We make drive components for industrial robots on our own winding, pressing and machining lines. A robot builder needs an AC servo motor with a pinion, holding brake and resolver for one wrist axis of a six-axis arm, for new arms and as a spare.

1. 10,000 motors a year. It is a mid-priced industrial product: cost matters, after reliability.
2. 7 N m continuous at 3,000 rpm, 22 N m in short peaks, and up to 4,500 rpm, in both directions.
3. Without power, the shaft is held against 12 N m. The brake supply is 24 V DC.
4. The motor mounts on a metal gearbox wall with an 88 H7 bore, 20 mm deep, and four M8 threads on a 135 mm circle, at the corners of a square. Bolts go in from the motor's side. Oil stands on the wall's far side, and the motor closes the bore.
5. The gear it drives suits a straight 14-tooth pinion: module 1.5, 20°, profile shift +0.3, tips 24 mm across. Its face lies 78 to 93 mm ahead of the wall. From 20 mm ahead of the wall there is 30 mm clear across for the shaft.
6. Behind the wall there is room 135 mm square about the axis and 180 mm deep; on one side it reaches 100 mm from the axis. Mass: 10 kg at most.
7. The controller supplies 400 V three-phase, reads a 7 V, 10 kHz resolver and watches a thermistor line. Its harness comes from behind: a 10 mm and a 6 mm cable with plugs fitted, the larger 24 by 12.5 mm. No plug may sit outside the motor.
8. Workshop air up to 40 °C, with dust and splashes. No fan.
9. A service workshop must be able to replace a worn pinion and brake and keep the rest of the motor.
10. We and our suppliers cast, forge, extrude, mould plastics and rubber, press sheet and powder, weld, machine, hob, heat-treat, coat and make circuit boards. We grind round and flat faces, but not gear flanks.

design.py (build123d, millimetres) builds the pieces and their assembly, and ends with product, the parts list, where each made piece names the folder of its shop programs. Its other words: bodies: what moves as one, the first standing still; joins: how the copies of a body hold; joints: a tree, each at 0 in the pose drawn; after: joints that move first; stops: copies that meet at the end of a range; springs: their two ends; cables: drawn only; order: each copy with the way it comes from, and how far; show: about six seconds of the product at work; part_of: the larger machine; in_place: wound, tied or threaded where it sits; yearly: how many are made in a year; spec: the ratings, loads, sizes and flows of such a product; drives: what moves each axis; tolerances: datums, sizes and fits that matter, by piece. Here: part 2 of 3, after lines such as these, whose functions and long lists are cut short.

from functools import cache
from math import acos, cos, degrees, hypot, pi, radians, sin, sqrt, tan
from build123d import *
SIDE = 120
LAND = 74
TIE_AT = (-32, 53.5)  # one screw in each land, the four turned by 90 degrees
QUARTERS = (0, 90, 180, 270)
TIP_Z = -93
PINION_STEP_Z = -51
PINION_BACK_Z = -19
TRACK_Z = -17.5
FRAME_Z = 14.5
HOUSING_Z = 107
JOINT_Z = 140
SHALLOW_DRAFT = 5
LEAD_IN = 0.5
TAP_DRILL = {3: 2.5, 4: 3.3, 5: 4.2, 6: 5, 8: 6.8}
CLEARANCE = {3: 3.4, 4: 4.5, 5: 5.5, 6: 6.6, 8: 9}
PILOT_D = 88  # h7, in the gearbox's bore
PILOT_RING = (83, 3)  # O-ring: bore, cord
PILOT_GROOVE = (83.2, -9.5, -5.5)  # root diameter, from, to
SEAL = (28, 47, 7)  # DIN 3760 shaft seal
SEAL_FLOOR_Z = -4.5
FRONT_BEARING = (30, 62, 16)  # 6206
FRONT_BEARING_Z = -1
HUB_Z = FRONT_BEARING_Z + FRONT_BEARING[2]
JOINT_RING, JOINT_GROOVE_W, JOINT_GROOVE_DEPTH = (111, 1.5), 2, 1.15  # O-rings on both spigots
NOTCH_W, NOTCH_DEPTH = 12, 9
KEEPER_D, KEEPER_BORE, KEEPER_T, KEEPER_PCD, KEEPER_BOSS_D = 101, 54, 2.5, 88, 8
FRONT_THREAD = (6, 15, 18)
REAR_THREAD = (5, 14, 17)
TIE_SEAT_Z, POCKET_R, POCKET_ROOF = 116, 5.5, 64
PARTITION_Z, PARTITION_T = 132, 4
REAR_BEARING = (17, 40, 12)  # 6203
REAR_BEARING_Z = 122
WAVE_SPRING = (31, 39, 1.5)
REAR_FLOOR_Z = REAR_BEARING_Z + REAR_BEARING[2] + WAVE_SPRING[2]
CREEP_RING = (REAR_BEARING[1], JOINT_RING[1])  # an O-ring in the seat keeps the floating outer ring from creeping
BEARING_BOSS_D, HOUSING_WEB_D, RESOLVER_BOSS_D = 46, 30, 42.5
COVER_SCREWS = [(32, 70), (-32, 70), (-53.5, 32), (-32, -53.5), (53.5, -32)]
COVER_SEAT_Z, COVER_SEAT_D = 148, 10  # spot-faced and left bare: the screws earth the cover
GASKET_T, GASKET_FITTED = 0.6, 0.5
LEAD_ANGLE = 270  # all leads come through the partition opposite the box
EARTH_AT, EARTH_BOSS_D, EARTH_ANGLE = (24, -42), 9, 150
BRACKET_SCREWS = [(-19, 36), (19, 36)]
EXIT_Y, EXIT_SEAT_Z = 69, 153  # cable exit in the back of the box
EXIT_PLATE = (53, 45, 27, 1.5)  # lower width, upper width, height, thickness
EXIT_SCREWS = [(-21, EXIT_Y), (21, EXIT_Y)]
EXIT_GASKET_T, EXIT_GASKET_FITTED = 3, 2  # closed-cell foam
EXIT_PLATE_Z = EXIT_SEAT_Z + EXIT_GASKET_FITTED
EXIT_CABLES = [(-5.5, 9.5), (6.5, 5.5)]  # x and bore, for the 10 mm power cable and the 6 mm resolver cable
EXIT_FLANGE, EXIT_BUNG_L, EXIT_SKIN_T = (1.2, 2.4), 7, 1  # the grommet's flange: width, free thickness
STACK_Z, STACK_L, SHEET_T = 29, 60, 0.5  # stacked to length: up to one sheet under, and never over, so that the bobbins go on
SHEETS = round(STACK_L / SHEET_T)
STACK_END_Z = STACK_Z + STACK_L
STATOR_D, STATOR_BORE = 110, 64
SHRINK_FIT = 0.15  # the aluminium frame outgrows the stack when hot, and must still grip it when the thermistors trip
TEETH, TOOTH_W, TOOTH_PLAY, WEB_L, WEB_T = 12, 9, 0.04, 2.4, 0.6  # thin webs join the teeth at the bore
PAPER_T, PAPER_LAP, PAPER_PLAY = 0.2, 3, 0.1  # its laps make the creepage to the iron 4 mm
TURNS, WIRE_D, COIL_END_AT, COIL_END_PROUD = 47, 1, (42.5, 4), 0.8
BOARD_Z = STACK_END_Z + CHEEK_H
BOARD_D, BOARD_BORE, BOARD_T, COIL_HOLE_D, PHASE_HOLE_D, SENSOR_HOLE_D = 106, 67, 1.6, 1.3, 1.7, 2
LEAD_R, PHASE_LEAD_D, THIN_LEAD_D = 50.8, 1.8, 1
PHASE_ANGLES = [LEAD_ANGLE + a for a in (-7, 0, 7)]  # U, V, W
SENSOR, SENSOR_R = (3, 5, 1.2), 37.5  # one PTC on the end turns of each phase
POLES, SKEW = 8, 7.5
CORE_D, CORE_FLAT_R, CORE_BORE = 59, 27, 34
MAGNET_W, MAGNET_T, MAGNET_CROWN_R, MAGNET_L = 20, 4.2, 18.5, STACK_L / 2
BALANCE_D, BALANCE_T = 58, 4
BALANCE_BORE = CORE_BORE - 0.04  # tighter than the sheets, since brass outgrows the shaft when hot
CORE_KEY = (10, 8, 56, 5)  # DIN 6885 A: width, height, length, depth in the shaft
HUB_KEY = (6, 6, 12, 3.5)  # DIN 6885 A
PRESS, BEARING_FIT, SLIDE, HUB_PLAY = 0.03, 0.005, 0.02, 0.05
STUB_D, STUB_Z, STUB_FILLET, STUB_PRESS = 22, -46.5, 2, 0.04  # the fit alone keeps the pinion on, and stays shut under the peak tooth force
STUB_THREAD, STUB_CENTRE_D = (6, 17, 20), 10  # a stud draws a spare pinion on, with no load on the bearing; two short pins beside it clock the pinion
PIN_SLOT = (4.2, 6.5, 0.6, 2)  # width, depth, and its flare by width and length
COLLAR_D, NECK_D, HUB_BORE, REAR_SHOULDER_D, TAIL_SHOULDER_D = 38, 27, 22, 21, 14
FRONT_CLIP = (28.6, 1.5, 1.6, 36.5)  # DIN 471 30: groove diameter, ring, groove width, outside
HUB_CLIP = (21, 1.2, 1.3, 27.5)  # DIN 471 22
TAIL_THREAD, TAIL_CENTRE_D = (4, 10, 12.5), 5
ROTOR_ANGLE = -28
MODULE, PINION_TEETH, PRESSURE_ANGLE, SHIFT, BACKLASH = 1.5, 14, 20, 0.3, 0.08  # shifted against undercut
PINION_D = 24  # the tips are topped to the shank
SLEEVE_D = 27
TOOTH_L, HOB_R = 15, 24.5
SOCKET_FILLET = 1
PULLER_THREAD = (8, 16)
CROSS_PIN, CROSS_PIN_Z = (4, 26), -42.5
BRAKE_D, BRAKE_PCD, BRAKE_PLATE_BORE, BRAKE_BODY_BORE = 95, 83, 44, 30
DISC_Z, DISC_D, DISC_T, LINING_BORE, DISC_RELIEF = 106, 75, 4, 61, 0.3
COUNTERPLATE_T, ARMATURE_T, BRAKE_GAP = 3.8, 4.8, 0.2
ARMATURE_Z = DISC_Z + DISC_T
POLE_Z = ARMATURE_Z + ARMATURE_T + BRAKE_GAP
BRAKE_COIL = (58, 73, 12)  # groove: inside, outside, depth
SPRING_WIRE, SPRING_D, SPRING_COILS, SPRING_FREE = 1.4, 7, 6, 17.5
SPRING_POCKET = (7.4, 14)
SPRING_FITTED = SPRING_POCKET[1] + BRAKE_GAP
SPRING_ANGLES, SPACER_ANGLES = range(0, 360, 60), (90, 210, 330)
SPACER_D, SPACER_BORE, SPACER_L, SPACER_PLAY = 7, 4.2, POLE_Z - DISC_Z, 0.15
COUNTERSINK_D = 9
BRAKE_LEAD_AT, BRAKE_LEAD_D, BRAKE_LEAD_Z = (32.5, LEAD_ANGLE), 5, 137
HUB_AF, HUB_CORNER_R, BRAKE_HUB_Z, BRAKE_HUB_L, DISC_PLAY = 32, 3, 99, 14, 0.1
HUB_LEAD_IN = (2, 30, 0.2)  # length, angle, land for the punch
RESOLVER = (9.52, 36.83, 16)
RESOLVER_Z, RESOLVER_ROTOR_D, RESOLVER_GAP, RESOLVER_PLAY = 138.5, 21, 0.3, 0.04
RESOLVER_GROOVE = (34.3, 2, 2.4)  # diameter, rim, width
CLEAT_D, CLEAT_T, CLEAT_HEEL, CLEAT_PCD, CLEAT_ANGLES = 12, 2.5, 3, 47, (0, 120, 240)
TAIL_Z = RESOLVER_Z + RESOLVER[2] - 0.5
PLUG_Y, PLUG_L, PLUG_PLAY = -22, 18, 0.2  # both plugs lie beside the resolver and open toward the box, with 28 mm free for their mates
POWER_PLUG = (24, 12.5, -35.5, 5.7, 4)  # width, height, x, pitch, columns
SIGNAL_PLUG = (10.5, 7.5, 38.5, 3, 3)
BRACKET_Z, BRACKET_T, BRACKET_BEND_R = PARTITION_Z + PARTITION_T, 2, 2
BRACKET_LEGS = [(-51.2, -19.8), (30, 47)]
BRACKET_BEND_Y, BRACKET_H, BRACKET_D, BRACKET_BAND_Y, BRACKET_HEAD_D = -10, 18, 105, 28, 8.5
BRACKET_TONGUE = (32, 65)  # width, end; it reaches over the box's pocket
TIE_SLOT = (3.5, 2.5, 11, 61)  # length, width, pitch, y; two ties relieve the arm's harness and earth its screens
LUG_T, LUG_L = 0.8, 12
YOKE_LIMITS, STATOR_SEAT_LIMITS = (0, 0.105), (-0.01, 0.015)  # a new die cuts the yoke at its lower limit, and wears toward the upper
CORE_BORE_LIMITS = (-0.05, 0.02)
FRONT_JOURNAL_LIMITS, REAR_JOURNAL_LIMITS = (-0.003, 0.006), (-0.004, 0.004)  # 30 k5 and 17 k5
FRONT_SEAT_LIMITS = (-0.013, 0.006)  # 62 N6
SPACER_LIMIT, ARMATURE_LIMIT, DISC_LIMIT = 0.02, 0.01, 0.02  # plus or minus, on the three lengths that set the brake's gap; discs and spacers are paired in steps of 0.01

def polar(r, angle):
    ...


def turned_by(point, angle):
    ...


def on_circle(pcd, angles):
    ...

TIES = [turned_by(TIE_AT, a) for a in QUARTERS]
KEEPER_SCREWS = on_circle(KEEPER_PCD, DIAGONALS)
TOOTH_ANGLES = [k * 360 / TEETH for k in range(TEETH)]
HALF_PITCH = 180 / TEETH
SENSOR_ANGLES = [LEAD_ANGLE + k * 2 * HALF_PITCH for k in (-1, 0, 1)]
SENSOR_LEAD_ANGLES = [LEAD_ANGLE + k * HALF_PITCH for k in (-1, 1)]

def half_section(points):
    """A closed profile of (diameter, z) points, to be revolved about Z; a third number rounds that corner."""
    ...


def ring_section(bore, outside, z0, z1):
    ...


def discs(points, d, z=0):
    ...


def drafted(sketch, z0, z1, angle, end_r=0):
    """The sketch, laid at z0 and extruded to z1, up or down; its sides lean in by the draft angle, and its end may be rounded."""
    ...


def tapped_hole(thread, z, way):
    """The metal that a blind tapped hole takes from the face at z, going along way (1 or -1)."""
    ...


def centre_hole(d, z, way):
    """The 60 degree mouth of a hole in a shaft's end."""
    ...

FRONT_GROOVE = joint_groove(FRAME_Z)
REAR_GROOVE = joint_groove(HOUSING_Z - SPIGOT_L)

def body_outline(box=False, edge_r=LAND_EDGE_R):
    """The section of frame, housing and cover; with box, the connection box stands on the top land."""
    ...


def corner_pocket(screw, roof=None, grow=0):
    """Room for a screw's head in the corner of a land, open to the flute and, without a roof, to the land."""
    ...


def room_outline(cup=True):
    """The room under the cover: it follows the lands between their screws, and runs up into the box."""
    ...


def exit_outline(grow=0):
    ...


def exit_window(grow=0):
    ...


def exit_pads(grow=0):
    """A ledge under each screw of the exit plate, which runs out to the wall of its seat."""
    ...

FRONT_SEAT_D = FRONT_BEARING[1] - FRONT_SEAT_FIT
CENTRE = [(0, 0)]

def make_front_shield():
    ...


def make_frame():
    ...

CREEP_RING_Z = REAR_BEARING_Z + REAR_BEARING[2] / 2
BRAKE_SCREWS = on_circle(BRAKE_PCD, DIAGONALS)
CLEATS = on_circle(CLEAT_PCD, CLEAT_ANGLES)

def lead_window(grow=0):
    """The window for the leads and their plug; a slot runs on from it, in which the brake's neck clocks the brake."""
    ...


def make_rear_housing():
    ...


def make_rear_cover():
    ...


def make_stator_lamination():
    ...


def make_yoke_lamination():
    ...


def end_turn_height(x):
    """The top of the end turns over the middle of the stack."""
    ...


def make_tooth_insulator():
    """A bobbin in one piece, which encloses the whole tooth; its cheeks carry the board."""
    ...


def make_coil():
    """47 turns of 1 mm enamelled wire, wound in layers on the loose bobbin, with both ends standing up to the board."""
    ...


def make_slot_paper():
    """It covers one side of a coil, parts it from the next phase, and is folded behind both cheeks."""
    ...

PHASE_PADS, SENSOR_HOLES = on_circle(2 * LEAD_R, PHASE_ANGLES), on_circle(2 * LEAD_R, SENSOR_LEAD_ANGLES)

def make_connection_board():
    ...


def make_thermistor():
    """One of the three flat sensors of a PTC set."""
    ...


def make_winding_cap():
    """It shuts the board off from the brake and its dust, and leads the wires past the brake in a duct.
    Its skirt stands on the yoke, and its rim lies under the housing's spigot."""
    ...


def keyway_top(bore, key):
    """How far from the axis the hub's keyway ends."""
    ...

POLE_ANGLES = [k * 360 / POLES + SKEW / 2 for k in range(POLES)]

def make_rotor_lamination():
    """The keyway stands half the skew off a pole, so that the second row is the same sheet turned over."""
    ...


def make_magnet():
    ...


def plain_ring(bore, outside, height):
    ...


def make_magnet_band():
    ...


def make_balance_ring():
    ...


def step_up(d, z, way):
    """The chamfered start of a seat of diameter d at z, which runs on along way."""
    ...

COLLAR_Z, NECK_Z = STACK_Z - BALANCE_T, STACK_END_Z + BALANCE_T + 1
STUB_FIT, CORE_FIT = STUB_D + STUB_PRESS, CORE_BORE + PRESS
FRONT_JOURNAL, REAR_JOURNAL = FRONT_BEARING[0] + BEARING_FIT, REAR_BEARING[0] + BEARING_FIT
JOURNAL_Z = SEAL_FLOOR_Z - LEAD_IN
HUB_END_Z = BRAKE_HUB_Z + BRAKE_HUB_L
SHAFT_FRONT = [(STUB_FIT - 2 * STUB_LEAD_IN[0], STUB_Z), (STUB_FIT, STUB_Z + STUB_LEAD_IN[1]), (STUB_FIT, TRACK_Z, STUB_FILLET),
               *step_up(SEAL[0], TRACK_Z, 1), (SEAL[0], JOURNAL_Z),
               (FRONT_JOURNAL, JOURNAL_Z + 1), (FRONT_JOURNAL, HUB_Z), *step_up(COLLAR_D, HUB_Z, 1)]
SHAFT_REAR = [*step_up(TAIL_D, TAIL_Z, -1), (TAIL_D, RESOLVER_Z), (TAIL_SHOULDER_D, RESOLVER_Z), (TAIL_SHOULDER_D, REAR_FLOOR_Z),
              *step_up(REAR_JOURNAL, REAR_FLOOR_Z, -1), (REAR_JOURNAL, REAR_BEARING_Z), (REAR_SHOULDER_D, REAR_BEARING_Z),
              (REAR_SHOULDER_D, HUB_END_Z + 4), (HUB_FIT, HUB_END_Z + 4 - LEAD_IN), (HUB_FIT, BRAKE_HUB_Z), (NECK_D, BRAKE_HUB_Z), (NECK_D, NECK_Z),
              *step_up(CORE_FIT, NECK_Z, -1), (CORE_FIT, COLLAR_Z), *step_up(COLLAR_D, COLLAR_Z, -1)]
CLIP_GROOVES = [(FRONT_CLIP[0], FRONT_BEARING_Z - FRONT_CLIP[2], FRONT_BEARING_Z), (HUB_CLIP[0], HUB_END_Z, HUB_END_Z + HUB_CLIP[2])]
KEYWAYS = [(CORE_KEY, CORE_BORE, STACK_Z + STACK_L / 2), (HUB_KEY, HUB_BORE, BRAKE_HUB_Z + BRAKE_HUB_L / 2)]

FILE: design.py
@cache
def make_rotor_shaft():
    with BuildPart() as shaft:
        revolve(half_section([(0, STUB_Z), *SHAFT_FRONT, *SHAFT_REAR[::-1], (0, TAIL_Z)]), Axis.Z)
        for d, z0, z1 in CLIP_GROOVES:
            revolve(ring_section(d, COLLAR_D, z0, z1), Axis.Z, mode=Mode.SUBTRACT)
        for (width, height, length, depth), seat, z in KEYWAYS:
            with BuildSketch(Plane.YZ.offset(seat / 2 - depth)):
                with Locations((0, z)):
                    SlotOverall(length, width, rotation=90)
            extrude(amount=height, mode=Mode.SUBTRACT)
        # the pinion's cross pin runs into this flared slot, and clocks the pinion as it goes on
        width, depth, flare, flare_l = PIN_SLOT
        flank = [(width / 2 + flare, STUB_Z), (width / 2, STUB_Z + flare_l), (width / 2, STUB_Z + depth)]
        with BuildSketch(Plane.XZ):
            Polygon(*flank, *[(-x, z) for x, z in reversed(flank)], align=None)
        extrude(amount=STUB_D, both=True, mode=Mode.SUBTRACT)
        for thread, centre_d, z, way in ((STUB_THREAD, STUB_CENTRE_D, STUB_Z, 1), (TAIL_THREAD, TAIL_CENTRE_D, TAIL_Z, -1)):
            add(tapped_hole(thread, z, way), mode=Mode.SUBTRACT)
            add(centre_hole(centre_d, z, way), mode=Mode.SUBTRACT)
    return shaft.part


def parallel_key(key):
    width, height, length, _ = key
    with BuildPart() as part:
        with BuildSketch(Plane.YZ):
            SlotOverall(length, width, rotation=90)
        extrude(amount=height)
    return part.part


# ======== Pinion
PINION_OUTSIDE = [(PINION_D - 2, TIP_Z), (PINION_D, TIP_Z + 1), (PINION_D, PINION_STEP_Z),
                  (SLEEVE_D, PINION_STEP_Z + 1.5), (SLEEVE_D, PINION_BACK_Z - LEAD_IN), (SLEEVE_D - 2 * LEAD_IN, PINION_BACK_Z)]
# it stops on the socket's floor, and stays clear of the stub's fillet
PINION_SOCKET = [(STUB_D + 2 * LEAD_IN, PINION_BACK_Z), (STUB_D, PINION_BACK_Z - 1), (STUB_D, STUB_Z, SOCKET_FILLET)]
PULLER_MOUTH_D = 10
PITCH_R = MODULE * PINION_TEETH / 2
BASE_R, ROOT_R = PITCH_R * cos(radians(PRESSURE_ANGLE)), PITCH_R - (1.25 - SHIFT) * MODULE
GAP_W = MODULE * (pi / 2 - 2 * SHIFT * tan(radians(PRESSURE_ANGLE))) + BACKLASH
GAP_ANGLES = [(k + 0.5) * 360 / PINION_TEETH for k in range(PINION_TEETH)]
TOOTH_END_Z = TIP_Z + TOOTH_L


def flank_point(r):
    """The point at radius r on one flank of the gap about +X: an involute, radial under the base circle."""
    involute = lambda a: tan(a) - a
    return polar(r, degrees(GAP_W / 2 / PITCH_R + involute(acos(min(BASE_R / r, 1))) - involute(radians(PRESSURE_ANGLE))))


def tooth_gap():
    """The space between two teeth."""
    top_r = PINION_D / 2 + 0.3
    flank, root = [flank_point(BASE_R + (top_r - BASE_R) * k / 5) for k in range(6)], flank_point(ROOT_R)
    with BuildSketch() as gap:
        with BuildLine():
            for side in (1, -1):
                Spline(*[(x, side * y) for x, y in flank])
            Polyline(flank[0], root, (root[0], -root[1]), (flank[0][0], -flank[0][1]))
            Line(flank[-1], (flank[-1][0], -flank[-1][1]))
        make_face()
    return gap.sketch.faces()[0]


@cache
def make_pinion():
    hob_axis = Axis((ROOT_R + HOB_R, 0, TOOTH_END_Z), (0, 1, 0))
    with BuildPart() as cutter:  # one gap, and the hob's run-out behind it
        gap = tooth_gap().moved(Location((0, 0, TOOTH_END_Z)))
        extrude(gap, TOOTH_L, dir=(0, 0, -1))
        revolve(gap, hob_axis, 40)
    size, tapped = PULLER_THREAD
    puller = [(TAP_DRILL[size], STUB_Z), (TAP_DRILL[size], TIP_Z + tapped), (size, TIP_Z + tapped), (size, TIP_Z + 1), (PULLER_MOUTH_D, TIP_Z)]
    with BuildPart() as pinion:
        revolve(half_section([*PINION_OUTSIDE, *PINION_SOCKET, *puller]), Axis.Z)
        with PolarLocations(0, PINION_TEETH, GAP_ANGLES[0]):
            add(cutter.part, mode=Mode.SUBTRACT)
        with Locations(Plane.XZ.shift_origin((0, 0, CROSS_PIN_Z))):
            Cylinder(CROSS_PIN[0] / 2, 2 * SLEEVE_D, mode=Mode.SUBTRACT)
    return pinion.part


# ======== Bearing keeper
def make_bearing_keeper():
    with BuildPart() as keeper:
        with BuildSketch():
            Circle(KEEPER_D / 2)
            Circle(KEEPER_BORE / 2, mode=Mode.SUBTRACT)
            add(discs(KEEPER_SCREWS, CLEARANCE[4]), mode=Mode.SUBTRACT)
        extrude(amount=KEEPER_T)
    return keeper.part


# ======== Brake
SPACERS = on_circle(BRAKE_PCD, SPACER_ANGLES)
SPRINGS = on_circle(BRAKE_PCD, SPRING_ANGLES)
BRAKE_BODY_L = PARTITION_Z - POLE_Z
BOSS_ROOM = PARTITION_Z - REAR_BEARING_Z + LEAD_IN
BRAKE_BORES = [(BEARING_BOSS_D + 2 * LEAD_IN, BRAKE_BODY_L), (BEARING_BOSS_D, BRAKE_BODY_L - LEAD_IN), (BEARING_BOSS_D, BRAKE_BODY_L - BOSS_ROOM),
               (BRAKE_BODY_BORE, BRAKE_BODY_L - BOSS_ROOM), (BRAKE_BODY_BORE, 0)]


@cache
def make_brake_body():
    with BuildPart() as body:  # pole face at Z0
        revolve(half_section([*step_up(BRAKE_D, 0, 1), *step_up(BRAKE_D, BRAKE_BODY_L, -1)[::-1], *BRAKE_BORES]), Axis.Z)
        revolve(ring_section(*BRAKE_COIL[:2], 0, BRAKE_COIL[2]), Axis.Z, mode=Mode.SUBTRACT)
        extrude(discs(SPRINGS, SPRING_POCKET[0]), SPRING_POCKET[1], mode=Mode.SUBTRACT)
        extrude(discs(SPACERS + BRAKE_SCREWS, 4), BRAKE_BODY_L, mode=Mode.SUBTRACT)
        extrude(discs([polar(*BRAKE_LEAD_AT)], BRAKE_LEAD_D), BRAKE_BODY_L, mode=Mode.SUBTRACT)
    return body.part


def make_brake_coil():
    """The potted coil; a neck of its resin bushes the leads through the brake body and the partition."""
    inside, outside, depth = BRAKE_COIL
    with BuildPart() as coil:  # pole face at Z0
        revolve(ring_section(inside + 0.2, outside - 0.2, LEAD_IN, depth), Axis.Z)
        extrude(discs([polar(*BRAKE_LEAD_AT)], BRAKE_LEAD_D - 0.5, depth), BRAKE_LEAD_Z - POLE_Z - depth)
    return coil.part


def make_armature():
    with BuildPart() as armature:  # three notches slide on the spacers
        with BuildSketch():
            Circle(BRAKE_D / 2)
            Circle(BRAKE_PLATE_BORE / 2, mode=Mode.SUBTRACT)
            with PolarLocations((BRAKE_PCD + SPACER_D) / 2, len(SPACERS), SPACER_ANGLES[0]):
                SlotCenterToCenter(SPACER_D, SPACER_D + SPACER_PLAY, mode=Mode.SUBTRACT)
        extrude(amount=ARMATURE_T)
    return armature.part


def make_counterplate():
    with BuildPart() as plate:  # countersunk side at Z0
        revolve(ring_section(BRAKE_PLATE_BORE, BRAKE_D, 0, COUNTERPLATE_T), Axis.Z)
        with Locations(Plane.XY.rotated((0, 180, 0))):
            with Locations(*[(-x, y) for x, y in SPACERS]):
                CounterSinkHole(CLEARANCE[4] / 2, COUNTERSINK_D / 2, counter_sink_angle=90)
    return plate.part


def make_brake_spacer():
    return plain_ring(SPACER_BORE, SPACER_D, SPACER_L)


def make_brake_spring():
    return plain_ring(SPRING_D - 2 * SPRING_WIRE, SPRING_D, SPRING_FITTED)


def hub_bore_outline():
    with BuildSketch() as bore:
        Circle(HUB_BORE / 2)
        Rectangle(keyway_top(HUB_BORE, HUB_KEY), HUB_KEY[0] + 2 * SLIDE, align=(Align.MIN, Align.CENTER))
    return bore.sketch


def hub_outline(play=0):
    with BuildSketch() as square:
        RectangleRounded(HUB_AF + play, HUB_AF + play, HUB_CORNER_R + play / 2, rotation=45)
    return square.sketch


def make_brake_hub():
    length, angle, land = HUB_LEAD_IN
    with BuildPart() as hub:  # a square, on which the disc slides; the keyway points to a corner
        extrude(hub_outline(), BRAKE_HUB_L - length)
        add(drafted(hub_outline(-2 * land), BRAKE_HUB_L - length, BRAKE_HUB_L, angle))
        extrude(hub_bore_outline(), BRAKE_HUB_L, mode=Mode.SUBTRACT)
    return hub.part


def make_friction_disc():
    with BuildPart() as disc:  # relieved in the middle, so that it rubs on a mean radius of 34
        with BuildSketch():
            Circle(DISC_D / 2)
            add(hub_outline(DISC_PLAY), mode=Mode.SUBTRACT)
        extrude(amount=DISC_T)
        chamfer([e for f in disc.faces().filter_by(Plane.XY) for e in f.inner_wires()[0].edges()], LEAD_IN + DISC_RELIEF)
        for z in (0, DISC_T - DISC_RELIEF):
            extrude(discs(CENTRE, LINING_BORE, z), DISC_RELIEF, mode=Mode.SUBTRACT)
    return disc.part


# ======== Gaskets, grommet and plates of the connection box
def cover_gasket_outline():
    with BuildSketch() as outline:
        add(body_outline(box=True))
        offset(amount=-0.3)
        for angle in QUARTERS:
            add(corner_pocket(TIE_AT, POCKET_ROOF if angle == 0 else None).rotate(Axis.Z, angle), mode=Mode.SUBTRACT)
        add(room_outline(), mode=Mode.SUBTRACT)
        add(discs(COVER_SCREWS, CLEARANCE[5]), mode=Mode.SUBTRACT)
    return outline.sketch


def make_cover_gasket():
    with BuildPart() as gasket:
        extrude(cover_gasket_outline(), GASKET_T)
    return gasket.part


EXIT_HOLES = [(x, y - EXIT_Y) for x, y in EXIT_SCREWS]


def make_exit_gasket():
    with BuildPart() as gasket:  # a four-sided frame with slanted ends
        with BuildSketch():
            add(exit_outline())
            add(exit_window(EXIT_FLANGE[0] + 0.2), mode=Mode.SUBTRACT)
            add(exit_pads(0.1), mode=Mode.SUBTRACT)
        extrude(amount=EXIT_GASKET_T)
    return gasket.part


def make_exit_plate():
    with BuildPart() as plate:
        with BuildSketch():
            add(exit_outline())
            add(exit_window(), mode=Mode.SUBTRACT)
            add(discs(EXIT_HOLES, CLEARANCE[3]), mode=Mode.SUBTRACT)
        extrude(amount=EXIT_PLATE[3])
    return plate.part


GROMMET_L, GROMMET_LIP, GROMMET_SQUEEZE, GROMMET_SLIT = 3.3, 1, 0.25, 1


def make_exit_grommet():
    """One half of a split gland, whose flange the plate clamps. A skin shuts each cable's way until it is torn out."""
    width, thick = EXIT_FLANGE
    with BuildPart() as half:
        extrude(exit_window(width), thick / 2, both=True)
        add(drafted(exit_window(GROMMET_SQUEEZE), thick / 2, EXIT_BUNG_L / 2, 2 * SHALLOW_DRAFT))
        for x, d in EXIT_CABLES:
            extrude(discs([(x, 0)], d, EXIT_SKIN_T / 2), EXIT_BUNG_L, mode=Mode.SUBTRACT)
        split(bisect_by=Plane.XY, keep=Keep.TOP)
        mirror(about=Plane.XY)
        split(bisect_by=Plane.XZ, keep=Keep.BOTTOM)
    return half.part


def make_lead_grommet():
    """It is clipped over the five leads by its slits, and pushed into their window."""
    leads = [(a, PHASE_LEAD_D) for a in PHASE_ANGLES] + [(a, THIN_LEAD_D + 0.2) for a in SENSOR_LEAD_ANGLES]
    with BuildPart() as grommet:  # its lip on Z0
        extrude(lead_window(GROMMET_LIP), GROMMET_LIP)
        add(drafted(lead_window(GROMMET_SQUEEZE), 0, -GROMMET_L, SHALLOW_DRAFT))
        with BuildSketch():
            with Locations((0, -BRAKE_LEAD_AT[0] - BRAKE_LEAD_D / 2)):
                Rectangle(LAND, LAND, align=(Align.CENTER, Align.MIN))
            for angle, d in leads:
                with Locations(polar(LEAD_R, angle)):
                    Circle(d / 2 + 0.1)
                    Rectangle(GROMMET_SLIT, LAND, align=(Align.CENTER, Align.MAX))
        extrude(amount=GROMMET_L, both=True, mode=Mode.SUBTRACT)
    return grommet.part


def bracket_foot():
    """A horseshoe round the resolver's boss and its cleats, with a tongue for the harness's ties."""
    (left, left_in), (right_in, right) = BRACKET_LEGS
    clear, y0, y1 = RESOLVER_BOSS_D / 2 + 1.2, BRACKET_BEND_Y, BRACKET_BAND_Y
    length, width, pitch, tie_y = TIE_SLOT
    with BuildSketch() as foot:
        Circle(BRACKET_D / 2)
        Polygon((left, y0), (right, y0), (right, SIDE), (left, SIDE), align=None, mode=Mode.INTERSECT)
        Rectangle(*BRACKET_TONGUE, align=(Align.CENTER, Align.MIN))
        Polygon((left_in, y0), (right_in, y0), (right_in, y1 / 2), (right_in - y1 / 2, y1), (CLEAT_D / 2 - clear, y1), (-clear, y1 - CLEAT_D / 2),
                (-clear, y0 / 3), align=None, mode=Mode.SUBTRACT)
        fillet([v for v in foot.vertices() if v.Y > y0 + 1], BRACKET_T)
        add(discs(BRACKET_SCREWS, CLEARANCE[3]), mode=Mode.SUBTRACT)
        add(discs(BRAKE_SCREWS, BRACKET_HEAD_D), mode=Mode.SUBTRACT)
        with Locations(*[(k * pitch, tie_y) for k in (-1, 0, 1)]):
            SlotOverall(length, width, rotation=90, mode=Mode.SUBTRACT)
    return foot.sketch


def bracket_legs():
    """Both legs, by x and height over the partition: each has a window that runs down through the bend, so that its plug lies on the foot."""
    with BuildSketch() as legs:
        for x0, x1 in BRACKET_LEGS:
            Polygon((x0, 0), (x1, 0), (x1, BRACKET_H), (x0, BRACKET_H), align=None)
        fillet(legs.vertices().group_by(Axis.Y)[-1], BRACKET_T)
        for width, height, x, *_ in (POWER_PLUG, SIGNAL_PLUG):
            with Locations((x, 0)):
                Rectangle(width + PLUG_PLAY, BRACKET_T + height + PLUG_PLAY, align=(Align.CENTER, Align.MIN), mode=Mode.SUBTRACT)
    return legs.sketch


BRACKET_RISE = BRACKET_BEND_R + BRACKET_T
BRACKET_BACK_Y = BRACKET_BEND_Y - BRACKET_RISE


def make_plug_bracket():
    with BuildPart() as bracket:
        with BuildSketch(Plane.YZ):
            with Locations((BRACKET_BEND_Y, BRACKET_RISE)):
                Circle(BRACKET_RISE)
                Circle(BRACKET_BEND_R, mode=Mode.SUBTRACT)
                Rectangle(BRACKET_RISE, BRACKET_RISE, align=(Align.MAX, Align.MAX), mode=Mode.INTERSECT)
            with Locations((BRACKET_BACK_Y, BRACKET_RISE)):
                Rectangle(BRACKET_T, BRACKET_H - BRACKET_RISE, align=(Align.MIN, Align.MIN))
        extrude(amount=SIDE / 2, both=True)
        extrude(Plane.XZ * bracket_legs(), SIDE / 2, both=True, mode=Mode.INTERSECT)
        extrude(bracket_foot(), BRACKET_T, dir=(0, 0, 1))
    return bracket.part


# ======== Bought parts, drawn simply
def plug_housing(plug):
    """A two-row panel plug: wires enter at Z0; it goes into the bracket face first, until two ears stop it and two barbs catch; two chamfered cells key it."""
    width, height, _, pitch, columns = plug
    seat = BRACKET_BACK_Y - PLUG_Y
    catch = seat + BRACKET_T
    with BuildPart() as housing:
        with BuildSketch():
            RectangleRounded(width, height, 0.8)
        extrude(amount=PLUG_L)
        with BuildSketch(Plane.XY.offset(seat)):
            Rectangle(width + 2, height / 3)
        extrude(amount=-1)
        with BuildSketch(Plane.XZ):
            Polygon((-width / 2 - 0.7, catch), (width / 2 + 0.7, catch), (width / 2, catch + 3), (-width / 2, catch + 3), align=None)
        extrude(amount=height / 6, both=True)
        with BuildSketch(Plane.XY.offset(PLUG_L)) as cells:
            with GridLocations(pitch, pitch, columns, 2):
                Rectangle(0.8 * pitch, 0.8 * pitch)
            chamfer(cells.vertices().group_by(Axis.X)[0], pitch / 4)
        extrude(amount=-PLUG_L / 3, mode=Mode.SUBTRACT)
    return housing.part


def cap_screw(size, length):
    """ISO 4762."""
    head_d, key = {3: (5.5, 2.5), 4: (7, 3), 5: (8.5, 4), 6: (10, 5)}[size]
    with BuildPart() as screw:
        revolve(half_section([(0, -length), (0.8 * size, -length), (size, 0.1 * size - length), (size, 0), (head_d, 0),
                              (head_d, 0.9 * size), (0.9 * head_d, size), (0, size)]), Axis.Z)
        with BuildSketch(Plane.XY.offset(size)):
            RegularPolygon(key / 2, 6, major_radius=False)
        extrude(amount=-0.55 * size, mode=Mode.SUBTRACT)
    return screw.part


def button_screw(size, length):
    """ISO 7380."""
    head_d, head_h, key = {3: (5.7, 1.65, 2), 4: (7.6, 2.2, 2.5)}[size]
    with BuildPart() as screw:
        with BuildSketch(Plane.XZ):
            with BuildLine():
                dome = RadiusArc((head_d / 2, 0.15 * head_h), (0.65 * key, head_h), -0.55 * head_d)
                Polyline(dome @ 1, (0, head_h), (0, -length), (size / 2 - 0.4, -length), (size / 2, 0.4 - length), (size / 2, 0), (head_d / 2, 0), dome @ 0)
            make_face()
        revolve(axis=Axis.Z)
        with BuildSketch(Plane.XY.offset(head_h)):
            RegularPolygon(key / 2, 6, major_radius=False)
        extrude(amount=-0.6 * head_h, mode=Mode.SUBTRACT)
    return screw.part


def make_counterplate_screw():
    """ISO 10642 M4 x 20."""
    with BuildPart() as screw:
        revolve(half_section([(0, -20), (3.2, -20), (4, -19.6), (4, -2.48), (8.96, 0), (0, 0)]), Axis.Z)
        with BuildSketch():
            RegularPolygon(1.25, 6, major_radius=False)
        extrude(amount=-1.8, mode=Mode.SUBTRACT)
    return screw.part


def spring_pin(d, length):
    """ISO 8752, as it sits in its hole."""
    with BuildPart() as pin:
        revolve(half_section([(0.6 * d, 0), (0.85 * d, 0), (d, 0.15 * d), (d, length - 0.15 * d), (0.85 * d, length), (0.6 * d, length)]), Axis.Z)
        Box(d, 0.1 * d, length, align=(Align.MIN, Align.CENTER, Align.MIN), mode=Mode.SUBTRACT)
    return pin.part


def bearing_ring(bearing, outer):
    bore, outside, width = bearing
    race = bore + 0.32 * (outside - bore)
    with BuildPart() as ring:
        revolve(ring_section(*((race + 0.1, outside) if outer else (bore, race)), 0, width), Axis.Z)
        chamfer(ring.edges().filter_by(GeomType.CIRCLE).group_by(SortBy.RADIUS)[-1 if outer else 0], 0.3)
    return ring.part


def o_ring(bore, cord):
    with BuildPart() as ring:
        Torus((bore + cord) / 2, cord / 2)
    return ring.part


def circlip(clip):
    """DIN 471, as it sits in its groove."""
    groove, thick, _, outside = clip
    with BuildPart() as ring:
        with BuildSketch():
            Circle(outside / 2)
            Circle(groove / 2, mode=Mode.SUBTRACT)
            Rectangle(outside, 2, align=(Align.MAX, Align.CENTER), mode=Mode.SUBTRACT)
            add(discs(on_circle((groove + outside) / 2, (168, 192)), 1.8), mode=Mode.SUBTRACT)
        extrude(amount=thick)
    return ring.part


def make_shaft_seal():
    """DIN 3760: its open side, with the lip, faces the gearbox's oil."""
    shaft, bore, width = SEAL
    with BuildPart() as seal:
        revolve(half_section([(bore, 0), (bore, width), (shaft + 2, width), (shaft + 2, width / 2), (shaft - 0.4, 1.5), (shaft + 1.5, 0.5),
                              (shaft + 5, 0.5), (shaft + 5, width - 2), (bore - 4, width - 2), (bore - 4, 0)]), Axis.Z)
    return seal.part


def make_resolver_stator():
    _, outside, length = RESOLVER
    groove_d, rim, width = RESOLVER_GROOVE
    with BuildPart() as stator:
        revolve(ring_section(RESOLVER_ROTOR_D + 2 * RESOLVER_GAP, outside, 0, length), Axis.Z)
        for z in (rim, length - rim - width):
            revolve(ring_section(groove_d, outside, z, z + width), Axis.Z, mode=Mode.SUBTRACT)
    return stator.part


def make_cleat():
    """A servo cleat: a lever whose heel stands on the boss outside its screw, and whose toe presses on the resolver's rim."""
    with BuildPart() as cleat:
        revolve(ring_section(3.2, CLEAT_D, 0, CLEAT_T), Axis.Z)
        with Locations((CLEAT_D / 2 - CLEAT_HEEL, 0, 0)):
            Box(CLEAT_D, CLEAT_D, RESOLVER_Z + RESOLVER_GROOVE[1] - JOINT_Z, align=(Align.MAX, Align.CENTER, Align.MIN), mode=Mode.SUBTRACT)
    return cleat.part


def make_earth_lug():
    with BuildPart() as lug:
        with BuildSketch():
            Circle(4)
            Rectangle(LUG_L, 3.6, align=(Align.MIN, Align.CENTER))
            Circle(2.15, mode=Mode.SUBTRACT)
        extrude(amount=LUG_T)
        with Locations((LUG_L - 3, 0, 1.8)):
            Cylinder(1.8, 6, rotation=(0, 90, 0))
    return lug.part


# ======== Places: the motor lies on its bottom land, with the pinion toward -x
AXIS_HEIGHT = SIDE / 2
MOTOR = Plane(origin=(0, 0, AXIS_HEIGHT), x_dir=(0, 1, 0), z_dir=(1, 0, 0)).location
ROTOR = MOTOR * Rot(0, 0, ROTOR_ANGLE)
OVER = Rot(180, 0, 0)
SPRING_WASHER = (6.1, 9.9, 1.6)  # DIN 7980 M6, pressed flat and without its split
EARTH_WASHER = (4.3, 8, 0.5)  # DIN 6798 A M4, without its teeth
COVER_WASHER = (5.3, 9, 0.6)  # serrated contact washer, without its teeth
EXIT_WASHER = (3.2, 6, 0.4)  # DIN 6798 A M3, without its teeth
TAIL_WASHER = (4.3, 12, 1.6)  # DIN 7349 M4
RESOLVER_END_Z = RESOLVER_Z + RESOLVER[2]
STACK_MIDDLE_Z = STACK_Z + STACK_L / 2
SENSOR_Z = STACK_MIDDLE_Z + end_turn_height(SENSOR_R)


def at(z, point=(0, 0), angle=0):
    return MOTOR * Pos(*point, z) * Rot(0, 0, angle)


def on_rotor(z, angle=0, r=0):
    return ROTOR * Rot(0, 0, angle) * Pos(r, 0, z)


def plug_middle(plug):
    return BRACKET_Z + BRACKET_T + (plug[1] + PLUG_PLAY) / 2


def in_bracket(plug):
    return at(plug_middle(plug), (plug[2], PLUG_Y)) * Rot(-90, 0, 0)


if __name__ == "__main__":
    stator_sheet, rotor_sheet, insulator, coil = make_stator_lamination(), make_rotor_lamination(), make_tooth_insulator(), make_coil()
    magnet, balance_ring, spacer, spring, cleat = make_magnet(), make_balance_ring(), make_brake_spacer(), make_brake_spring(), make_cleat()
    flange_screw, housing_screw, cover_screw, brake_screw = cap_screw(6, 20), cap_screw(5, 20), cap_screw(5, 16), cap_screw(4, 12)
    keeper_screw, small_screw, plate_screw = button_screw(4, 10), button_screw(3, 6), make_counterplate_screw()
    spring_washer, cover_washer, exit_washer = plain_ring(*SPRING_WASHER), plain_ring(*COVER_WASHER), plain_ring(*EXIT_WASHER)
    yoke_sheet, paper, thermistor, exit_grommet = make_yoke_lamination(), make_slot_paper(), make_thermistor(), make_exit_grommet()
    assembly = Compound(children=[
        at(0) * make_frame(),  # Frame-1
        at(0) * make_front_shield(),  # Front shield-1
        at(0) * make_rear_housing(),  # Rear housing-1
        at(0) * make_rear_cover(),  # Rear cover-1
        *[at(STACK_Z + k * SHEET_T) * stator_sheet for k in range(SHEETS)],  # Stator lamination
        *[at(STACK_Z + k * SHEET_T) * yoke_sheet for k in range(SHEETS)],  # Yoke lamination
        *[at(STACK_MIDDLE_Z, angle=a) * insulator for a in TOOTH_ANGLES],  # Tooth insulator
        *[at(STACK_MIDDLE_Z, angle=a) * coil for a in TOOTH_ANGLES],  # Coil
        *[at(STACK_MIDDLE_Z, angle=a) * side * paper for a in TOOTH_ANGLES for side in (Location(), OVER)],  # Slot paper
        *[at(SENSOR_Z, polar(SENSOR_R, a), a) * Rot(0, -HALF_PITCH, 0) * thermistor for a in SENSOR_ANGLES],  # Thermistor
        at(BOARD_Z) * make_connection_board(),  # Connection board-1

        at(0) * make_winding_cap(),  # Winding cap-1
        on_rotor(0) * make_rotor_shaft(),  # Rotor shaft-1
        on_rotor(0) * make_pinion(),  # Pinion-1
        on_rotor(CROSS_PIN_Z, 90, -CROSS_PIN[1] / 2) * Rot(0, 90, 0) * spring_pin(*CROSS_PIN),  # Cross pin-1
        on_rotor(KEYWAYS[0][2], r=CORE_BORE / 2 - CORE_KEY[3]) * parallel_key(CORE_KEY),  # Core key-1
        *[on_rotor(STACK_Z + k * SHEET_T) * rotor_sheet for k in range(SHEETS // 2)],  # Rotor lamination
        *[on_rotor(STACK_Z + (k + 1) * SHEET_T) * OVER * rotor_sheet for k in range(SHEETS // 2, SHEETS)],  # Rotor lamination
        *[on_rotor(STACK_Z, a, CORE_FLAT_R) * magnet for a in POLE_ANGLES],  # Magnet
        *[on_rotor(STACK_Z + MAGNET_L, -a, CORE_FLAT_R) * magnet for a in POLE_ANGLES],  # Magnet
        on_rotor(STACK_Z) * make_magnet_band(),  # Magnet band-1
        *[on_rotor(z) * balance_ring for z in (COLLAR_Z, STACK_END_Z)],  # Balance ring
        at(FRONT_BEARING_Z) * bearing_ring(FRONT_BEARING, True),  # Front bearing outer ring-1
        on_rotor(FRONT_BEARING_Z) * bearing_ring(FRONT_BEARING, False),  # Front bearing inner ring-1
        on_rotor(FRONT_BEARING_Z - FRONT_CLIP[1]) * circlip(FRONT_CLIP),  # Front circlip-1
        at(HUB_Z) * make_bearing_keeper(),  # Bearing keeper-1
        *[at(HUB_Z + KEEPER_T, p) * keeper_screw for p in KEEPER_SCREWS],  # Keeper screw
        at(SEAL_FLOOR_Z - SEAL[2]) * make_shaft_seal(),  # Shaft seal-1
        at(sum(PILOT_GROOVE[1:]) / 2) * o_ring(*PILOT_RING),  # Pilot O-ring-1
        *[at((z0 + z1) / 2) * o_ring(*JOINT_RING) for _, z0, z1 in (FRONT_GROOVE, REAR_GROOVE)],  # Joint O-ring
        *[at(NOTCH_DEPTH, p) * OVER * spring_washer for p in TIES],  # Spring washer
        *[at(NOTCH_DEPTH - SPRING_WASHER[2], p) * OVER * flange_screw for p in TIES],  # Flange screw
        *[at(TIE_SEAT_Z, p) * housing_screw for p in TIES],  # Housing screw
        on_rotor(KEYWAYS[1][2], r=HUB_BORE / 2 - HUB_KEY[3]) * parallel_key(HUB_KEY),  # Hub key-1
        on_rotor(BRAKE_HUB_Z) * make_brake_hub(),  # Brake hub-1
        on_rotor(HUB_END_Z) * circlip(HUB_CLIP),  # Hub circlip-1
        on_rotor(DISC_Z) * make_friction_disc(),  # Friction disc-1
        at(POLE_Z) * make_brake_body(),  # Brake body-1
        at(POLE_Z) * make_brake_coil(),  # Brake coil-1
        *[at(POLE_Z - BRAKE_GAP, p) * spring for p in SPRINGS],  # Brake spring
        at(ARMATURE_Z) * make_armature(),  # Armature-1
        *[at(DISC_Z, p) * spacer for p in SPACERS],  # Brake spacer
        at(DISC_Z - COUNTERPLATE_T) * make_counterplate(),  # Counterplate-1
        *[at(DISC_Z - COUNTERPLATE_T, p) * OVER * plate_screw for p in SPACERS],  # Counterplate screw
        *[at(PARTITION_Z + PARTITION_T, p) * brake_screw for p in BRAKE_SCREWS],  # Brake screw
        at(REAR_BEARING_Z) * bearing_ring(REAR_BEARING, True),  # Rear bearing outer ring-1
        on_rotor(REAR_BEARING_Z) * bearing_ring(REAR_BEARING, False),  # Rear bearing inner ring-1
        at(CREEP_RING_Z) * o_ring(*CREEP_RING),  # Creep ring-1
        at(REAR_FLOOR_Z - WAVE_SPRING[2]) * plain_ring(*WAVE_SPRING),  # Wave spring-1
        at(RESOLVER_Z) * make_resolver_stator(),  # Resolver stator-1
        on_rotor(RESOLVER_Z) * plain_ring(RESOLVER[0], RESOLVER_ROTOR_D, RESOLVER[2]),  # Resolver rotor-1
        on_rotor(RESOLVER_END_Z) * plain_ring(*TAIL_WASHER),  # Resolver washer-1
        on_rotor(RESOLVER_END_Z + TAIL_WASHER[2]) * keeper_screw,  # Resolver screw-1
        *[at(JOINT_Z, p, a) * cleat for p, a in zip(CLEATS, CLEAT_ANGLES)],  # Resolver cleat
        *[at(JOINT_Z + CLEAT_T, p) * small_screw for p in CLEATS],  # Cleat screw
        at(PARTITION_Z + PARTITION_T) * make_lead_grommet(),  # Lead grommet-1
        at(JOINT_Z, EARTH_AT, EARTH_ANGLE) * make_earth_lug(),  # Earth lug-1
        at(JOINT_Z + LUG_T, EARTH_AT) * plain_ring(*EARTH_WASHER),  # Earth washer-1
        at(JOINT_Z + LUG_T + EARTH_WASHER[2], EARTH_AT) * cap_screw(4, 8),  # Earth screw-1
        at(BRACKET_Z) * make_plug_bracket(),  # Plug bracket-1
        in_bracket(POWER_PLUG) * plug_housing(POWER_PLUG),  # Power plug-1
        in_bracket(SIGNAL_PLUG) * plug_housing(SIGNAL_PLUG),  # Resolver plug-1
        *[at(BRACKET_Z + BRACKET_T, p) * cap_screw(3, 5) for p in BRACKET_SCREWS],  # Bracket screw
        at(JOINT_Z - (GASKET_T - GASKET_FITTED) / 2) * make_cover_gasket(),  # Cover gasket-1
        *[at(COVER_SEAT_Z, p) * cover_washer for p in COVER_SCREWS],  # Cover washer
        *[at(COVER_SEAT_Z + COVER_WASHER[2], p) * cover_screw for p in COVER_SCREWS],  # Cover screw
        at(EXIT_SEAT_Z - (EXIT_GASKET_T - EXIT_GASKET_FITTED) / 2, (0, EXIT_Y)) * make_exit_gasket(),  # Exit gasket-1
        at(EXIT_PLATE_Z, (0, EXIT_Y)) * make_exit_plate(),  # Exit plate-1
        *[at(EXIT_SEAT_Z + EXIT_GASKET_FITTED / 2, (0, EXIT_Y)) * side * exit_grommet for side in (Location(), OVER)],  # Exit grommet
        *[at(EXIT_PLATE_Z + EXIT_PLATE[3], p) * exit_washer for p in EXIT_SCREWS],  # Exit washer
        *[at(EXIT_PLATE_Z + EXIT_PLATE[3] + EXIT_WASHER[2], p) * small_screw for p in EXIT_SCREWS],  # Exit screw
    ])


# ======== The product
def world(x, y, z):
    return [round(z, 3), round(x, 3), round(y + AXIS_HEIGHT, 3)]


def copies(name, count):
    return [f"{name}-{k + 1}" for k in range(count)]


def made(folder, material, finish):
    return {"folder": folder, "material": material, "finish": finish}


def bought(name, material, finish, **more):
    return {"bought": name, "material": material, "finish": finish, **more}


def lead(d, colour, *stations):
    """A lead through stations of (x, y, z, direction) in the motor's own axes."""
    return {"d": d, "finish": f"{colour} plastic", "through": [["stator", world(x, y, z), [way[2], way[0], way[1]]] for x, y, z, way in stations]}


def level(angle):
    return *polar(1, angle), 0


def bent_over(point, z, r, angle):
    """A lead that runs aft at the point turns, at z and by a quarter circle, to run level at the angle."""
    dx, dy = polar(r, angle)
    return [(*point, z, AFT), (point[0] + dx, point[1] + dy, z + r, level(angle))]


def into_plug(plug, column, row):
    _, _, x, pitch, columns = plug
    return x + (column - (columns - 1) / 2) * pitch, PLUG_Y, plug_middle(plug) + (row - 0.5) * pitch, level(90)


def on_sensor(angle, side, out=0):
    """Where a lead leaves one end (side 1 or -1) of a sensor, out from its middle along the coil's slope."""
    return *turned_by((SENSOR_R + out, side * SENSOR[1] / 2), angle), SENSOR_Z + SENSOR[2] / 2 + out * tan(radians(HALF_PITCH))


def sensor_lead(side):
    """From an outer sensor along the gap between two coils, then up through board, duct and grommet."""
    coil, gap, bend = LEAD_ANGLE - side * 2 * HALF_PITCH, LEAD_ANGLE - side * HALF_PITCH, 3.5
    return [(*on_sensor(coil, side, 0.7), level(coil + side * 90)), (*polar(LEAD_R - bend, gap), BOARD_Z - bend, level(gap)),
            (*polar(LEAD_R, gap), BOARD_Z, AFT)]


AFT = (0, 0, 1)
ORANGE, STEEL = "#f4700c paint", "steel"
STATOR_SHEETS, YOKE_SHEETS, ROTOR_SHEETS = (copies(f"{name} lamination", SHEETS) for name in ("Stator", "Yoke", "Rotor"))
INSULATORS, COILS, PAPERS, MAGNETS = copies("Tooth insulator", TEETH), copies("Coil", TEETH), copies("Slot paper", 2 * TEETH), copies("Magnet", 2 * POLES)
THERMISTORS = copies("Thermistor", len(SENSOR_ANGLES))
FROM_FRONT, FROM_REAR, FROM_BELOW = [-1, 0, 0], [1, 0, 0], [0, 0, -1]
KEY_WAY, PIN_WAY = [0, *polar(1, ROTOR_ANGLE)], [0, *polar(1, ROTOR_ANGLE + 90)]
ON_AXIS = world(0, 0, 0)
RESOLVER_NAME = "frameless brushless resolver, size 15, one speed, 7 V 10 kHz, ratio 0.5"
FRONT_BEARING_NAME = "deep groove ball bearing 6206-2RS C3 30x62x16"
REAR_BEARING_NAME = "deep groove ball bearing 6203-2RS C3 17x40x12"
LOCKED_SCREWS = [("Keeper screw", 4, "Front shield-1"), ("Housing screw", 4, "Frame-1"), ("Counterplate screw", 3, "Brake body-1"),
                 ("Brake screw", 4, "Brake body-1"), ("Resolver screw", 1, "Rotor shaft-1"), ("Cleat screw", 3, "Rear housing-1"),
                 ("Bracket screw", 2, "Rear housing-1")]


def put(names, way, travel):
    return {"put": [names] if isinstance(names, str) else names, "from": way, "travel": travel}


def screw(name, **more):
    return {"bought": name, **more}


def tapped(points, size, z0, z1):
    pitch = size - TAP_DRILL[size]
    return [{"male": False, "d": size, "pitch": round(pitch, 2), "from": [*p, z0], "to": [*p, z1]} for p in points]


def sized(d, z, size, **more):
    """A round seat and its limits, named by a point opposite the keyways."""
    return {"at": [-d / 2, 0, z], "size": size, **more}


def held_length(r, length, limit):
    """The length of a ring between its two faces, at radius r."""
    return {"datums": [[r, 0, 0]], "features": [{"at": [r, 0, length], "place": limit}]}


# Supply rails; each comes from the arm's controller, which holds its fuse, and ends at a plug under the cover.
# The arm's harness goes through exit plate and cover with its plugs on, is tied to the bracket's tongue, and runs straight to both plugs.
#   Inverter, 400 V three-phase, 6.1 A rated and 22.5 A peak: power plug, leads U, V, W of 1 mm2, connection board, 3 x 4 coils in star.
#   Protective earth: power plug, 1 mm2 lead, ring lug on a screw of its own in the rear housing; toothed washers bond cover and exit plate.
#   Brake output, 24 V DC, 1.25 A: power plug, two leads, brake coil. The stop circuit cuts this rail and the inverter; the springs then close the brake.
#   Thermistor input, 2.5 V, 1 mA: power plug, two leads, three PTCs in series, one on each phase. At 150 C the controller stops the motor.
BRAKE_LEADS = [turned_by((BRAKE_LEAD_AT[0] + shift, 0), BRAKE_LEAD_AT[1]) for shift in (0.9, -0.9)]
LUG_END = [a + b for a, b in zip(EARTH_AT, polar(LUG_L, EARTH_ANGLE))]
CABLES = [
    *[lead(PHASE_LEAD_D, colour, (*pad, BOARD_Z + BOARD_T, AFT), *bent_over(pad, JOINT_Z + 1 + 2 * k, 6, 160), into_plug(POWER_PLUG, k, 1))
      for k, (pad, colour) in enumerate(zip(PHASE_PADS, ("red", "white", "black")))],
    lead(PHASE_LEAD_D, "green", (*LUG_END, JOINT_Z + 1.8, level(EARTH_ANGLE)), (-12, -34, JOINT_Z + 7, level(180)), into_plug(POWER_PLUG, 3, 1)),
    *[lead(THIN_LEAD_D, "blue", (*on_sensor(a, 1, -0.7), level(a + 90)), (*on_sensor(b, -1, -0.7), level(b + 90)))
      for a, b in zip(SENSOR_ANGLES, SENSOR_ANGLES[1:])],
    *[lead(THIN_LEAD_D, "blue", *sensor_lead(side), *bent_over(hole, JOINT_Z - 2, 4, 155), (-24, -40 + 2 * k, JOINT_Z + 2, level(165)), into_plug(POWER_PLUG, k, 0))
      for k, (side, hole) in enumerate(zip((1, -1), SENSOR_HOLES))],
    *[lead(THIN_LEAD_D, "yellow", (*point, BRAKE_LEAD_Z, AFT), *bent_over(point, BRAKE_LEAD_Z + 1, 4.5, 180), into_plug(POWER_PLUG, 2 + k, 0))
      for k, point in enumerate(BRAKE_LEADS)],
    *[lead(1.6, "grey", (*polar(RESOLVER[1] / 2, angle), RESOLVER_Z + RESOLVER[2] / 2, level(angle)),
           (28, -29 - 2.5 * k, JOINT_Z + 3.5, level(0)), into_plug(SIGNAL_PLUG, k, 0.5)) for k, angle in enumerate((-52, -59, -66))],
]

product = {
    "name": "Robot-axis AC servo motor with pinion, brake and resolver",
    "yearly": 10000,
    "part_of": "six-axis industrial robot",
    "pieces": {
        "Frame": {**made("frame", "aluminium 6063-T6", ORANGE),
                  "threads": tapped(TIES, 6, FRAME_Z, FRAME_Z + FRONT_THREAD[1]) + tapped(TIES, 5, HOUSING_Z, HOUSING_Z - REAR_THREAD[1])},
        "Front shield": made("front_shield", "aluminium A380", "aluminium"),
        "Rear housing": made("rear_housing", "aluminium A380", ORANGE),
        "Rear cover": made("rear_cover", "aluminium A380", ORANGE),
        "Stator lamination": made("stator_lamination", "electrical steel M400-50A", "grey steel"),
        "Yoke lamination": made("yoke_lamination", "electrical steel M400-50A", "grey steel"),
        "Tooth insulator": made("tooth_insulator", "PBT-GF30 V0", "white plastic"),
        "Coil": bought(f"enamelled copper wire {WIRE_D} mm, class F, wound as a motor coil of {TURNS} turns", "copper", "copper", grams=54),
        "Slot paper": bought(f"aramid slot paper {PAPER_T} mm, class H, folded", "aramid paper", "#e8dfc0 plastic", grams=0.2),
        "Thermistor": bought("triple PTC thermistor 150 C, DIN 44082, flat: one of its sensors", "ceramic", "black plastic", grams=0.2),
        "Connection board": made("connection_board", "FR4", "green plastic"),
        "Winding cap": made("winding_cap", "PBT-GF30 V0", "black plastic"),
        "Rotor shaft": made("rotor_shaft", "alloy steel 42CrMo4", STEEL),
        "Pinion": made("pinion", "case-hardening steel 16MnCr5", STEEL),
        "Cross pin": bought(f"spring pin ISO 8752 {CROSS_PIN[0]}x{CROSS_PIN[1]}", "spring steel", STEEL),
        "Core key": bought("parallel key DIN 6885 A 10x8x56", "steel C45", STEEL),
        "Rotor lamination": made("rotor_lamination", "electrical steel M400-50A", "grey steel"),
        "Magnet": bought("NdFeB magnet N38UH, crowned segment 20x30x4.2, nickel coated", "NdFeB", "nickel", grams=15),
        "Magnet band": bought("glass fibre banding tape 0.2 mm, with epoxy", "glass fibre", "#d8cf9a plastic", grams=5),
        "Balance ring": made("balance_ring", "brass C360", "brass"),
        "Front bearing outer ring": bought(FRONT_BEARING_NAME, "bearing steel 100Cr6", STEEL, grams=130),
        "Front bearing inner ring": bought(FRONT_BEARING_NAME, "bearing steel 100Cr6", STEEL, grams=70),
        "Front circlip": bought("circlip DIN 471 30x1.5", "spring steel", "blackened steel", flexible=True),
        "Bearing keeper": made("bearing_keeper", "steel DC01", "zinc steel"),
        "Keeper screw": screw("ISO7380 M4x10"),
        "Shaft seal": bought("radial shaft seal DIN 3760 28x47x7 FKM", "rubber FKM", "#5a3a30 rubber", grams=18),
        "Pilot O-ring": bought(f"ORING {PILOT_RING[0]}x{PILOT_RING[1]}", "rubber NBR", "black rubber"),
        "Joint O-ring": bought(f"ORING {JOINT_RING[0]}x{JOINT_RING[1]}", "rubber NBR", "black rubber"),
        "Spring washer": bought("spring washer DIN 7980 M6", "spring steel", "blackened steel"),
        "Flange screw": screw("ISO4762 M6x20", finish=ORANGE),
        "Housing screw": screw("ISO4762 M5x20", finish=ORANGE),
        "Hub key": bought("parallel key DIN 6885 A 6x6x12", "steel C45", STEEL),
        "Brake hub": made("brake_hub", "sintered steel", "grey steel"),
        "Hub circlip": bought("circlip DIN 471 22x1.2", "spring steel", "blackened steel", flexible=True),
        "Friction disc": bought(f"brake friction disc 75x4, ground to +-{DISC_LIMIT}, resin-bonded lining, static friction 0.25 at least, square drive 32",
                                "friction lining", "#4a4038 plastic", grams=26),
        "Brake body": made("brake_body", "mild steel S235", "zinc steel"),
        "Brake coil": bought("potted brake coil 24 V DC 30 W, class F", "copper", "copper", grams=97),
        "Brake spring": made("brake_spring", "spring steel", "blackened steel"),
        "Armature": made("armature", "mild steel S235", STEEL),
        "Brake spacer": made("brake_spacer", "stainless steel 303", STEEL),
        "Counterplate": made("counterplate", "mild steel S235", STEEL),
        "Counterplate screw": screw("ISO10642 M4x20"),
        "Brake screw": screw("ISO4762 M4x12"),
        "Rear bearing outer ring": bought(REAR_BEARING_NAME, "bearing steel 100Cr6", STEEL, grams=43),
        "Rear bearing inner ring": bought(REAR_BEARING_NAME, "bearing steel 100Cr6", STEEL, grams=22),
        "Creep ring": bought(f"ORING {CREEP_RING[0]}x{CREEP_RING[1]}", "rubber NBR", "black rubber"),
        "Wave spring": bought("wave spring washer 31x39, 3 mm free, 80 N at 1.5 mm", "spring steel", "blackened steel", grams=2),
        "Resolver stator": bought(RESOLVER_NAME, "steel", STEEL, grams=60),
        "Resolver rotor": bought(RESOLVER_NAME, "steel", STEEL, grams=30),
        "Resolver washer": bought("heavy washer DIN 7349 M4", "steel", "zinc steel"),
        "Resolver screw": screw("ISO7380 M4x10"),
        "Resolver cleat": bought("servo mount cleat 12 mm for M3", "stainless steel 303", STEEL),
        "Cleat screw": screw("ISO7380 M3x6"),
        "Lead grommet": made("lead_grommet", "rubber NBR", "black rubber"),
        "Earth lug": bought("ring terminal M4 for 1 mm2, earth", "copper", "tin"),
        "Earth washer": bought("serrated lock washer DIN 6798 A M4", "spring steel", "zinc steel"),
        "Earth screw": screw("ISO4762 M4x8"),
        "Plug bracket": made("plug_bracket", "galvanised steel DX51D", "zinc steel"),
        "Power plug": bought("keyed panel plug, 8 ways, 5.7 pitch, 600 V 23 A", "PA6 V0", "white plastic", grams=9),
        "Resolver plug": bought("keyed panel plug, 6 ways, 3.0 pitch, 50 V 5 A", "PA6 V0", "black plastic", grams=2),
        "Bracket screw": screw("ISO4762 M3x5"),
        "Cover gasket": made("cover_gasket", "rubber NBR", "black rubber"),
        "Cover washer": bought("serrated contact washer M5, 5.3x9x0.6", "spring steel", "zinc steel"),
        "Cover screw": screw("ISO4762 M5x16", finish=ORANGE),
        "Exit gasket": made("exit_gasket", "foam", "black rubber"),
        "Exit plate": made("exit_plate", "aluminium 5052-H32", ORANGE),
        "Exit grommet": made("exit_grommet", "rubber NBR", "black rubber"),
        "Exit washer": bought("serrated lock washer DIN 6798 A M3", "spring steel", "zinc steel"),
        "Exit screw": screw("ISO7380 M3x6"),
    },
    "tolerances": {
        "Rotor shaft": {"features": [
            sized(STUB_FIT, (STUB_Z + TRACK_Z) / 2, "js5"), sized(SEAL[0], (TRACK_Z + JOURNAL_Z) / 2, "h8", ra=0.4),
            sized(FRONT_JOURNAL, HUB_Z / 2, FRONT_JOURNAL_LIMITS), sized(CORE_FIT, STACK_MIDDLE_Z, "js6"), sized(REAR_JOURNAL, CREEP_RING_Z, REAR_JOURNAL_LIMITS)]},
        "Pinion": {"features": [sized(STUB_D, (STUB_Z + PINION_BACK_Z) / 2, "JS5")]},
        "Rotor lamination": {"features": [sized(CORE_BORE, SHEET_T / 2, CORE_BORE_LIMITS)]},
        "Balance ring": {"features": [sized(BALANCE_BORE, BALANCE_T / 2, "H7")]},
        "Yoke lamination": {"features": [sized(STATOR_D + SHRINK_FIT, SHEET_T / 2, YOKE_LIMITS)]},
        "Frame": {"features": [sized(STATOR_D, STACK_MIDDLE_Z, STATOR_SEAT_LIMITS)]},
        "Front shield": {"features": [sized(FRONT_SEAT_D, HUB_Z / 2, FRONT_SEAT_LIMITS), sized(PILOT_D, PILOT_GROOVE[2] / 2, "h7")]},
        "Brake spacer": held_length((SPACER_BORE + SPACER_D) / 4, SPACER_L, SPACER_LIMIT),
        "Armature": held_length(DISC_D / 2, ARMATURE_T, ARMATURE_LIMIT),
    },
    "bodies": {
        "stator": ["Frame-1"],
        # the friction disc turns with the rotor, but also floats a tenth along its hub when the brake opens
        "rotor": ["Rotor shaft-1", "Pinion-1", "Cross pin-1", "Core key-1", *ROTOR_SHEETS, *MAGNETS, "Magnet band-1", *copies("Balance ring", 2),
                  "Front bearing inner ring-1", "Front circlip-1", "Hub key-1", "Brake hub-1", "Hub circlip-1", "Friction disc-1",
                  "Rear bearing inner ring-1", "Resolver rotor-1", "Resolver washer-1", "Resolver screw-1"],
        "armature": ["Armature-1"],
    },
    "joins": [
        # the sheets are bonded by their baking varnish; the yoke is pressed over the star, and the frame shrunk over the yoke
        *[[a, b, "glue"] for sheets in (STATOR_SHEETS, YOKE_SHEETS, ROTOR_SHEETS) for a, b in zip(sheets, sheets[1:])],
        *[[star, yoke, "press"] for star, yoke in zip(STATOR_SHEETS, YOKE_SHEETS)],
        *[[sheet, "Frame-1", "press"] for sheet in YOKE_SHEETS],
        *[[sheet, "Rotor shaft-1", "press"] for sheet in ROTOR_SHEETS],
        # impregnating resin bonds the winding
        *[[insulator, coil, "glue"] for insulator, coil in zip(INSULATORS, COILS)],
        *[[paper, COILS[k // 2], "glue"] for k, paper in enumerate(PAPERS)],
        *[[coil, "Connection board-1", "solder"] for coil in COILS],
        *[[sensor, COILS[TOOTH_ANGLES.index(a)], "glue"] for sensor, a in zip(THERMISTORS, SENSOR_ANGLES)],
        *[[magnet, ROTOR_SHEETS[SHEETS // 4 + k // POLES * SHEETS // 2], "glue"] for k, magnet in enumerate(MAGNETS)],
        ["Magnet band-1", "Magnet-1", "tie"],  # it is wound over all sixteen magnets and cured
        *[[name, "Rotor shaft-1", "press"] for name in ("Pinion-1", "Balance ring-1", "Balance ring-2", "Front bearing inner ring-1", "Rear bearing inner ring-1")],
        ["Cross pin-1", "Pinion-1", "press"],
        ["Front bearing outer ring-1", "Front shield-1", "press"],
        ["Shaft seal-1", "Front shield-1", "press"],
        ["Brake coil-1", "Brake body-1", "glue"],
        ["Resolver rotor-1", "Rotor shaft-1", "glue"],  # retaining compound of medium strength, which a puller breaks
        # thread locker of medium strength, which a key undoes; the other screws have lock washers
        *[[name, host, "glue"] for kind, count, host in LOCKED_SCREWS for name in copies(kind, count)],
        ["Lead grommet-1", "Rear housing-1", "press"],
        ["Power plug-1", "Plug bracket-1", "snap"],
        ["Resolver plug-1", "Plug bracket-1", "snap"],
    ],
    "joints": [
        {"name": "rotor", "type": "hinge", "on": "stator", "moves": "rotor", "at": ON_AXIS, "axis": [1, 0, 0], "after": {"brake": BRAKE_GAP}},
        # the brake's coil draws the armature through its gap, and the springs bring it back
        {"name": "brake", "type": "slide", "on": "stator", "moves": "armature", "at": world(0, 0, ARMATURE_Z), "axis": [1, 0, 0], "range": [0, BRAKE_GAP]},
    ],
    "stops": [{"joint": "brake", "at": 0, "between": ["Armature-1", "Friction disc-1"]},
              {"joint": "brake", "at": BRAKE_GAP, "between": ["Armature-1", "Brake body-1"]}],
    "springs": [{"copy": f"Brake spring-{k + 1}", "from": ["armature", world(*p, POLE_Z - BRAKE_GAP)], "to": ["stator", world(*p, POLE_Z + SPRING_POCKET[1])]}
                for k, p in enumerate(SPRINGS)],
    "drives": [
        # 1.15 N m per A when warm, less toward the peak; rated at 3000 rpm, where the winding reaches 125 C; 4500 rpm at most; the brake holds 12 N m.
        {"joint": "rotor", "by": ["Coil-1", "Magnet-1"], "rated": 7, "peak": 22, "speed": 27000, "brake": True},
    ],
    "cables": CABLES,
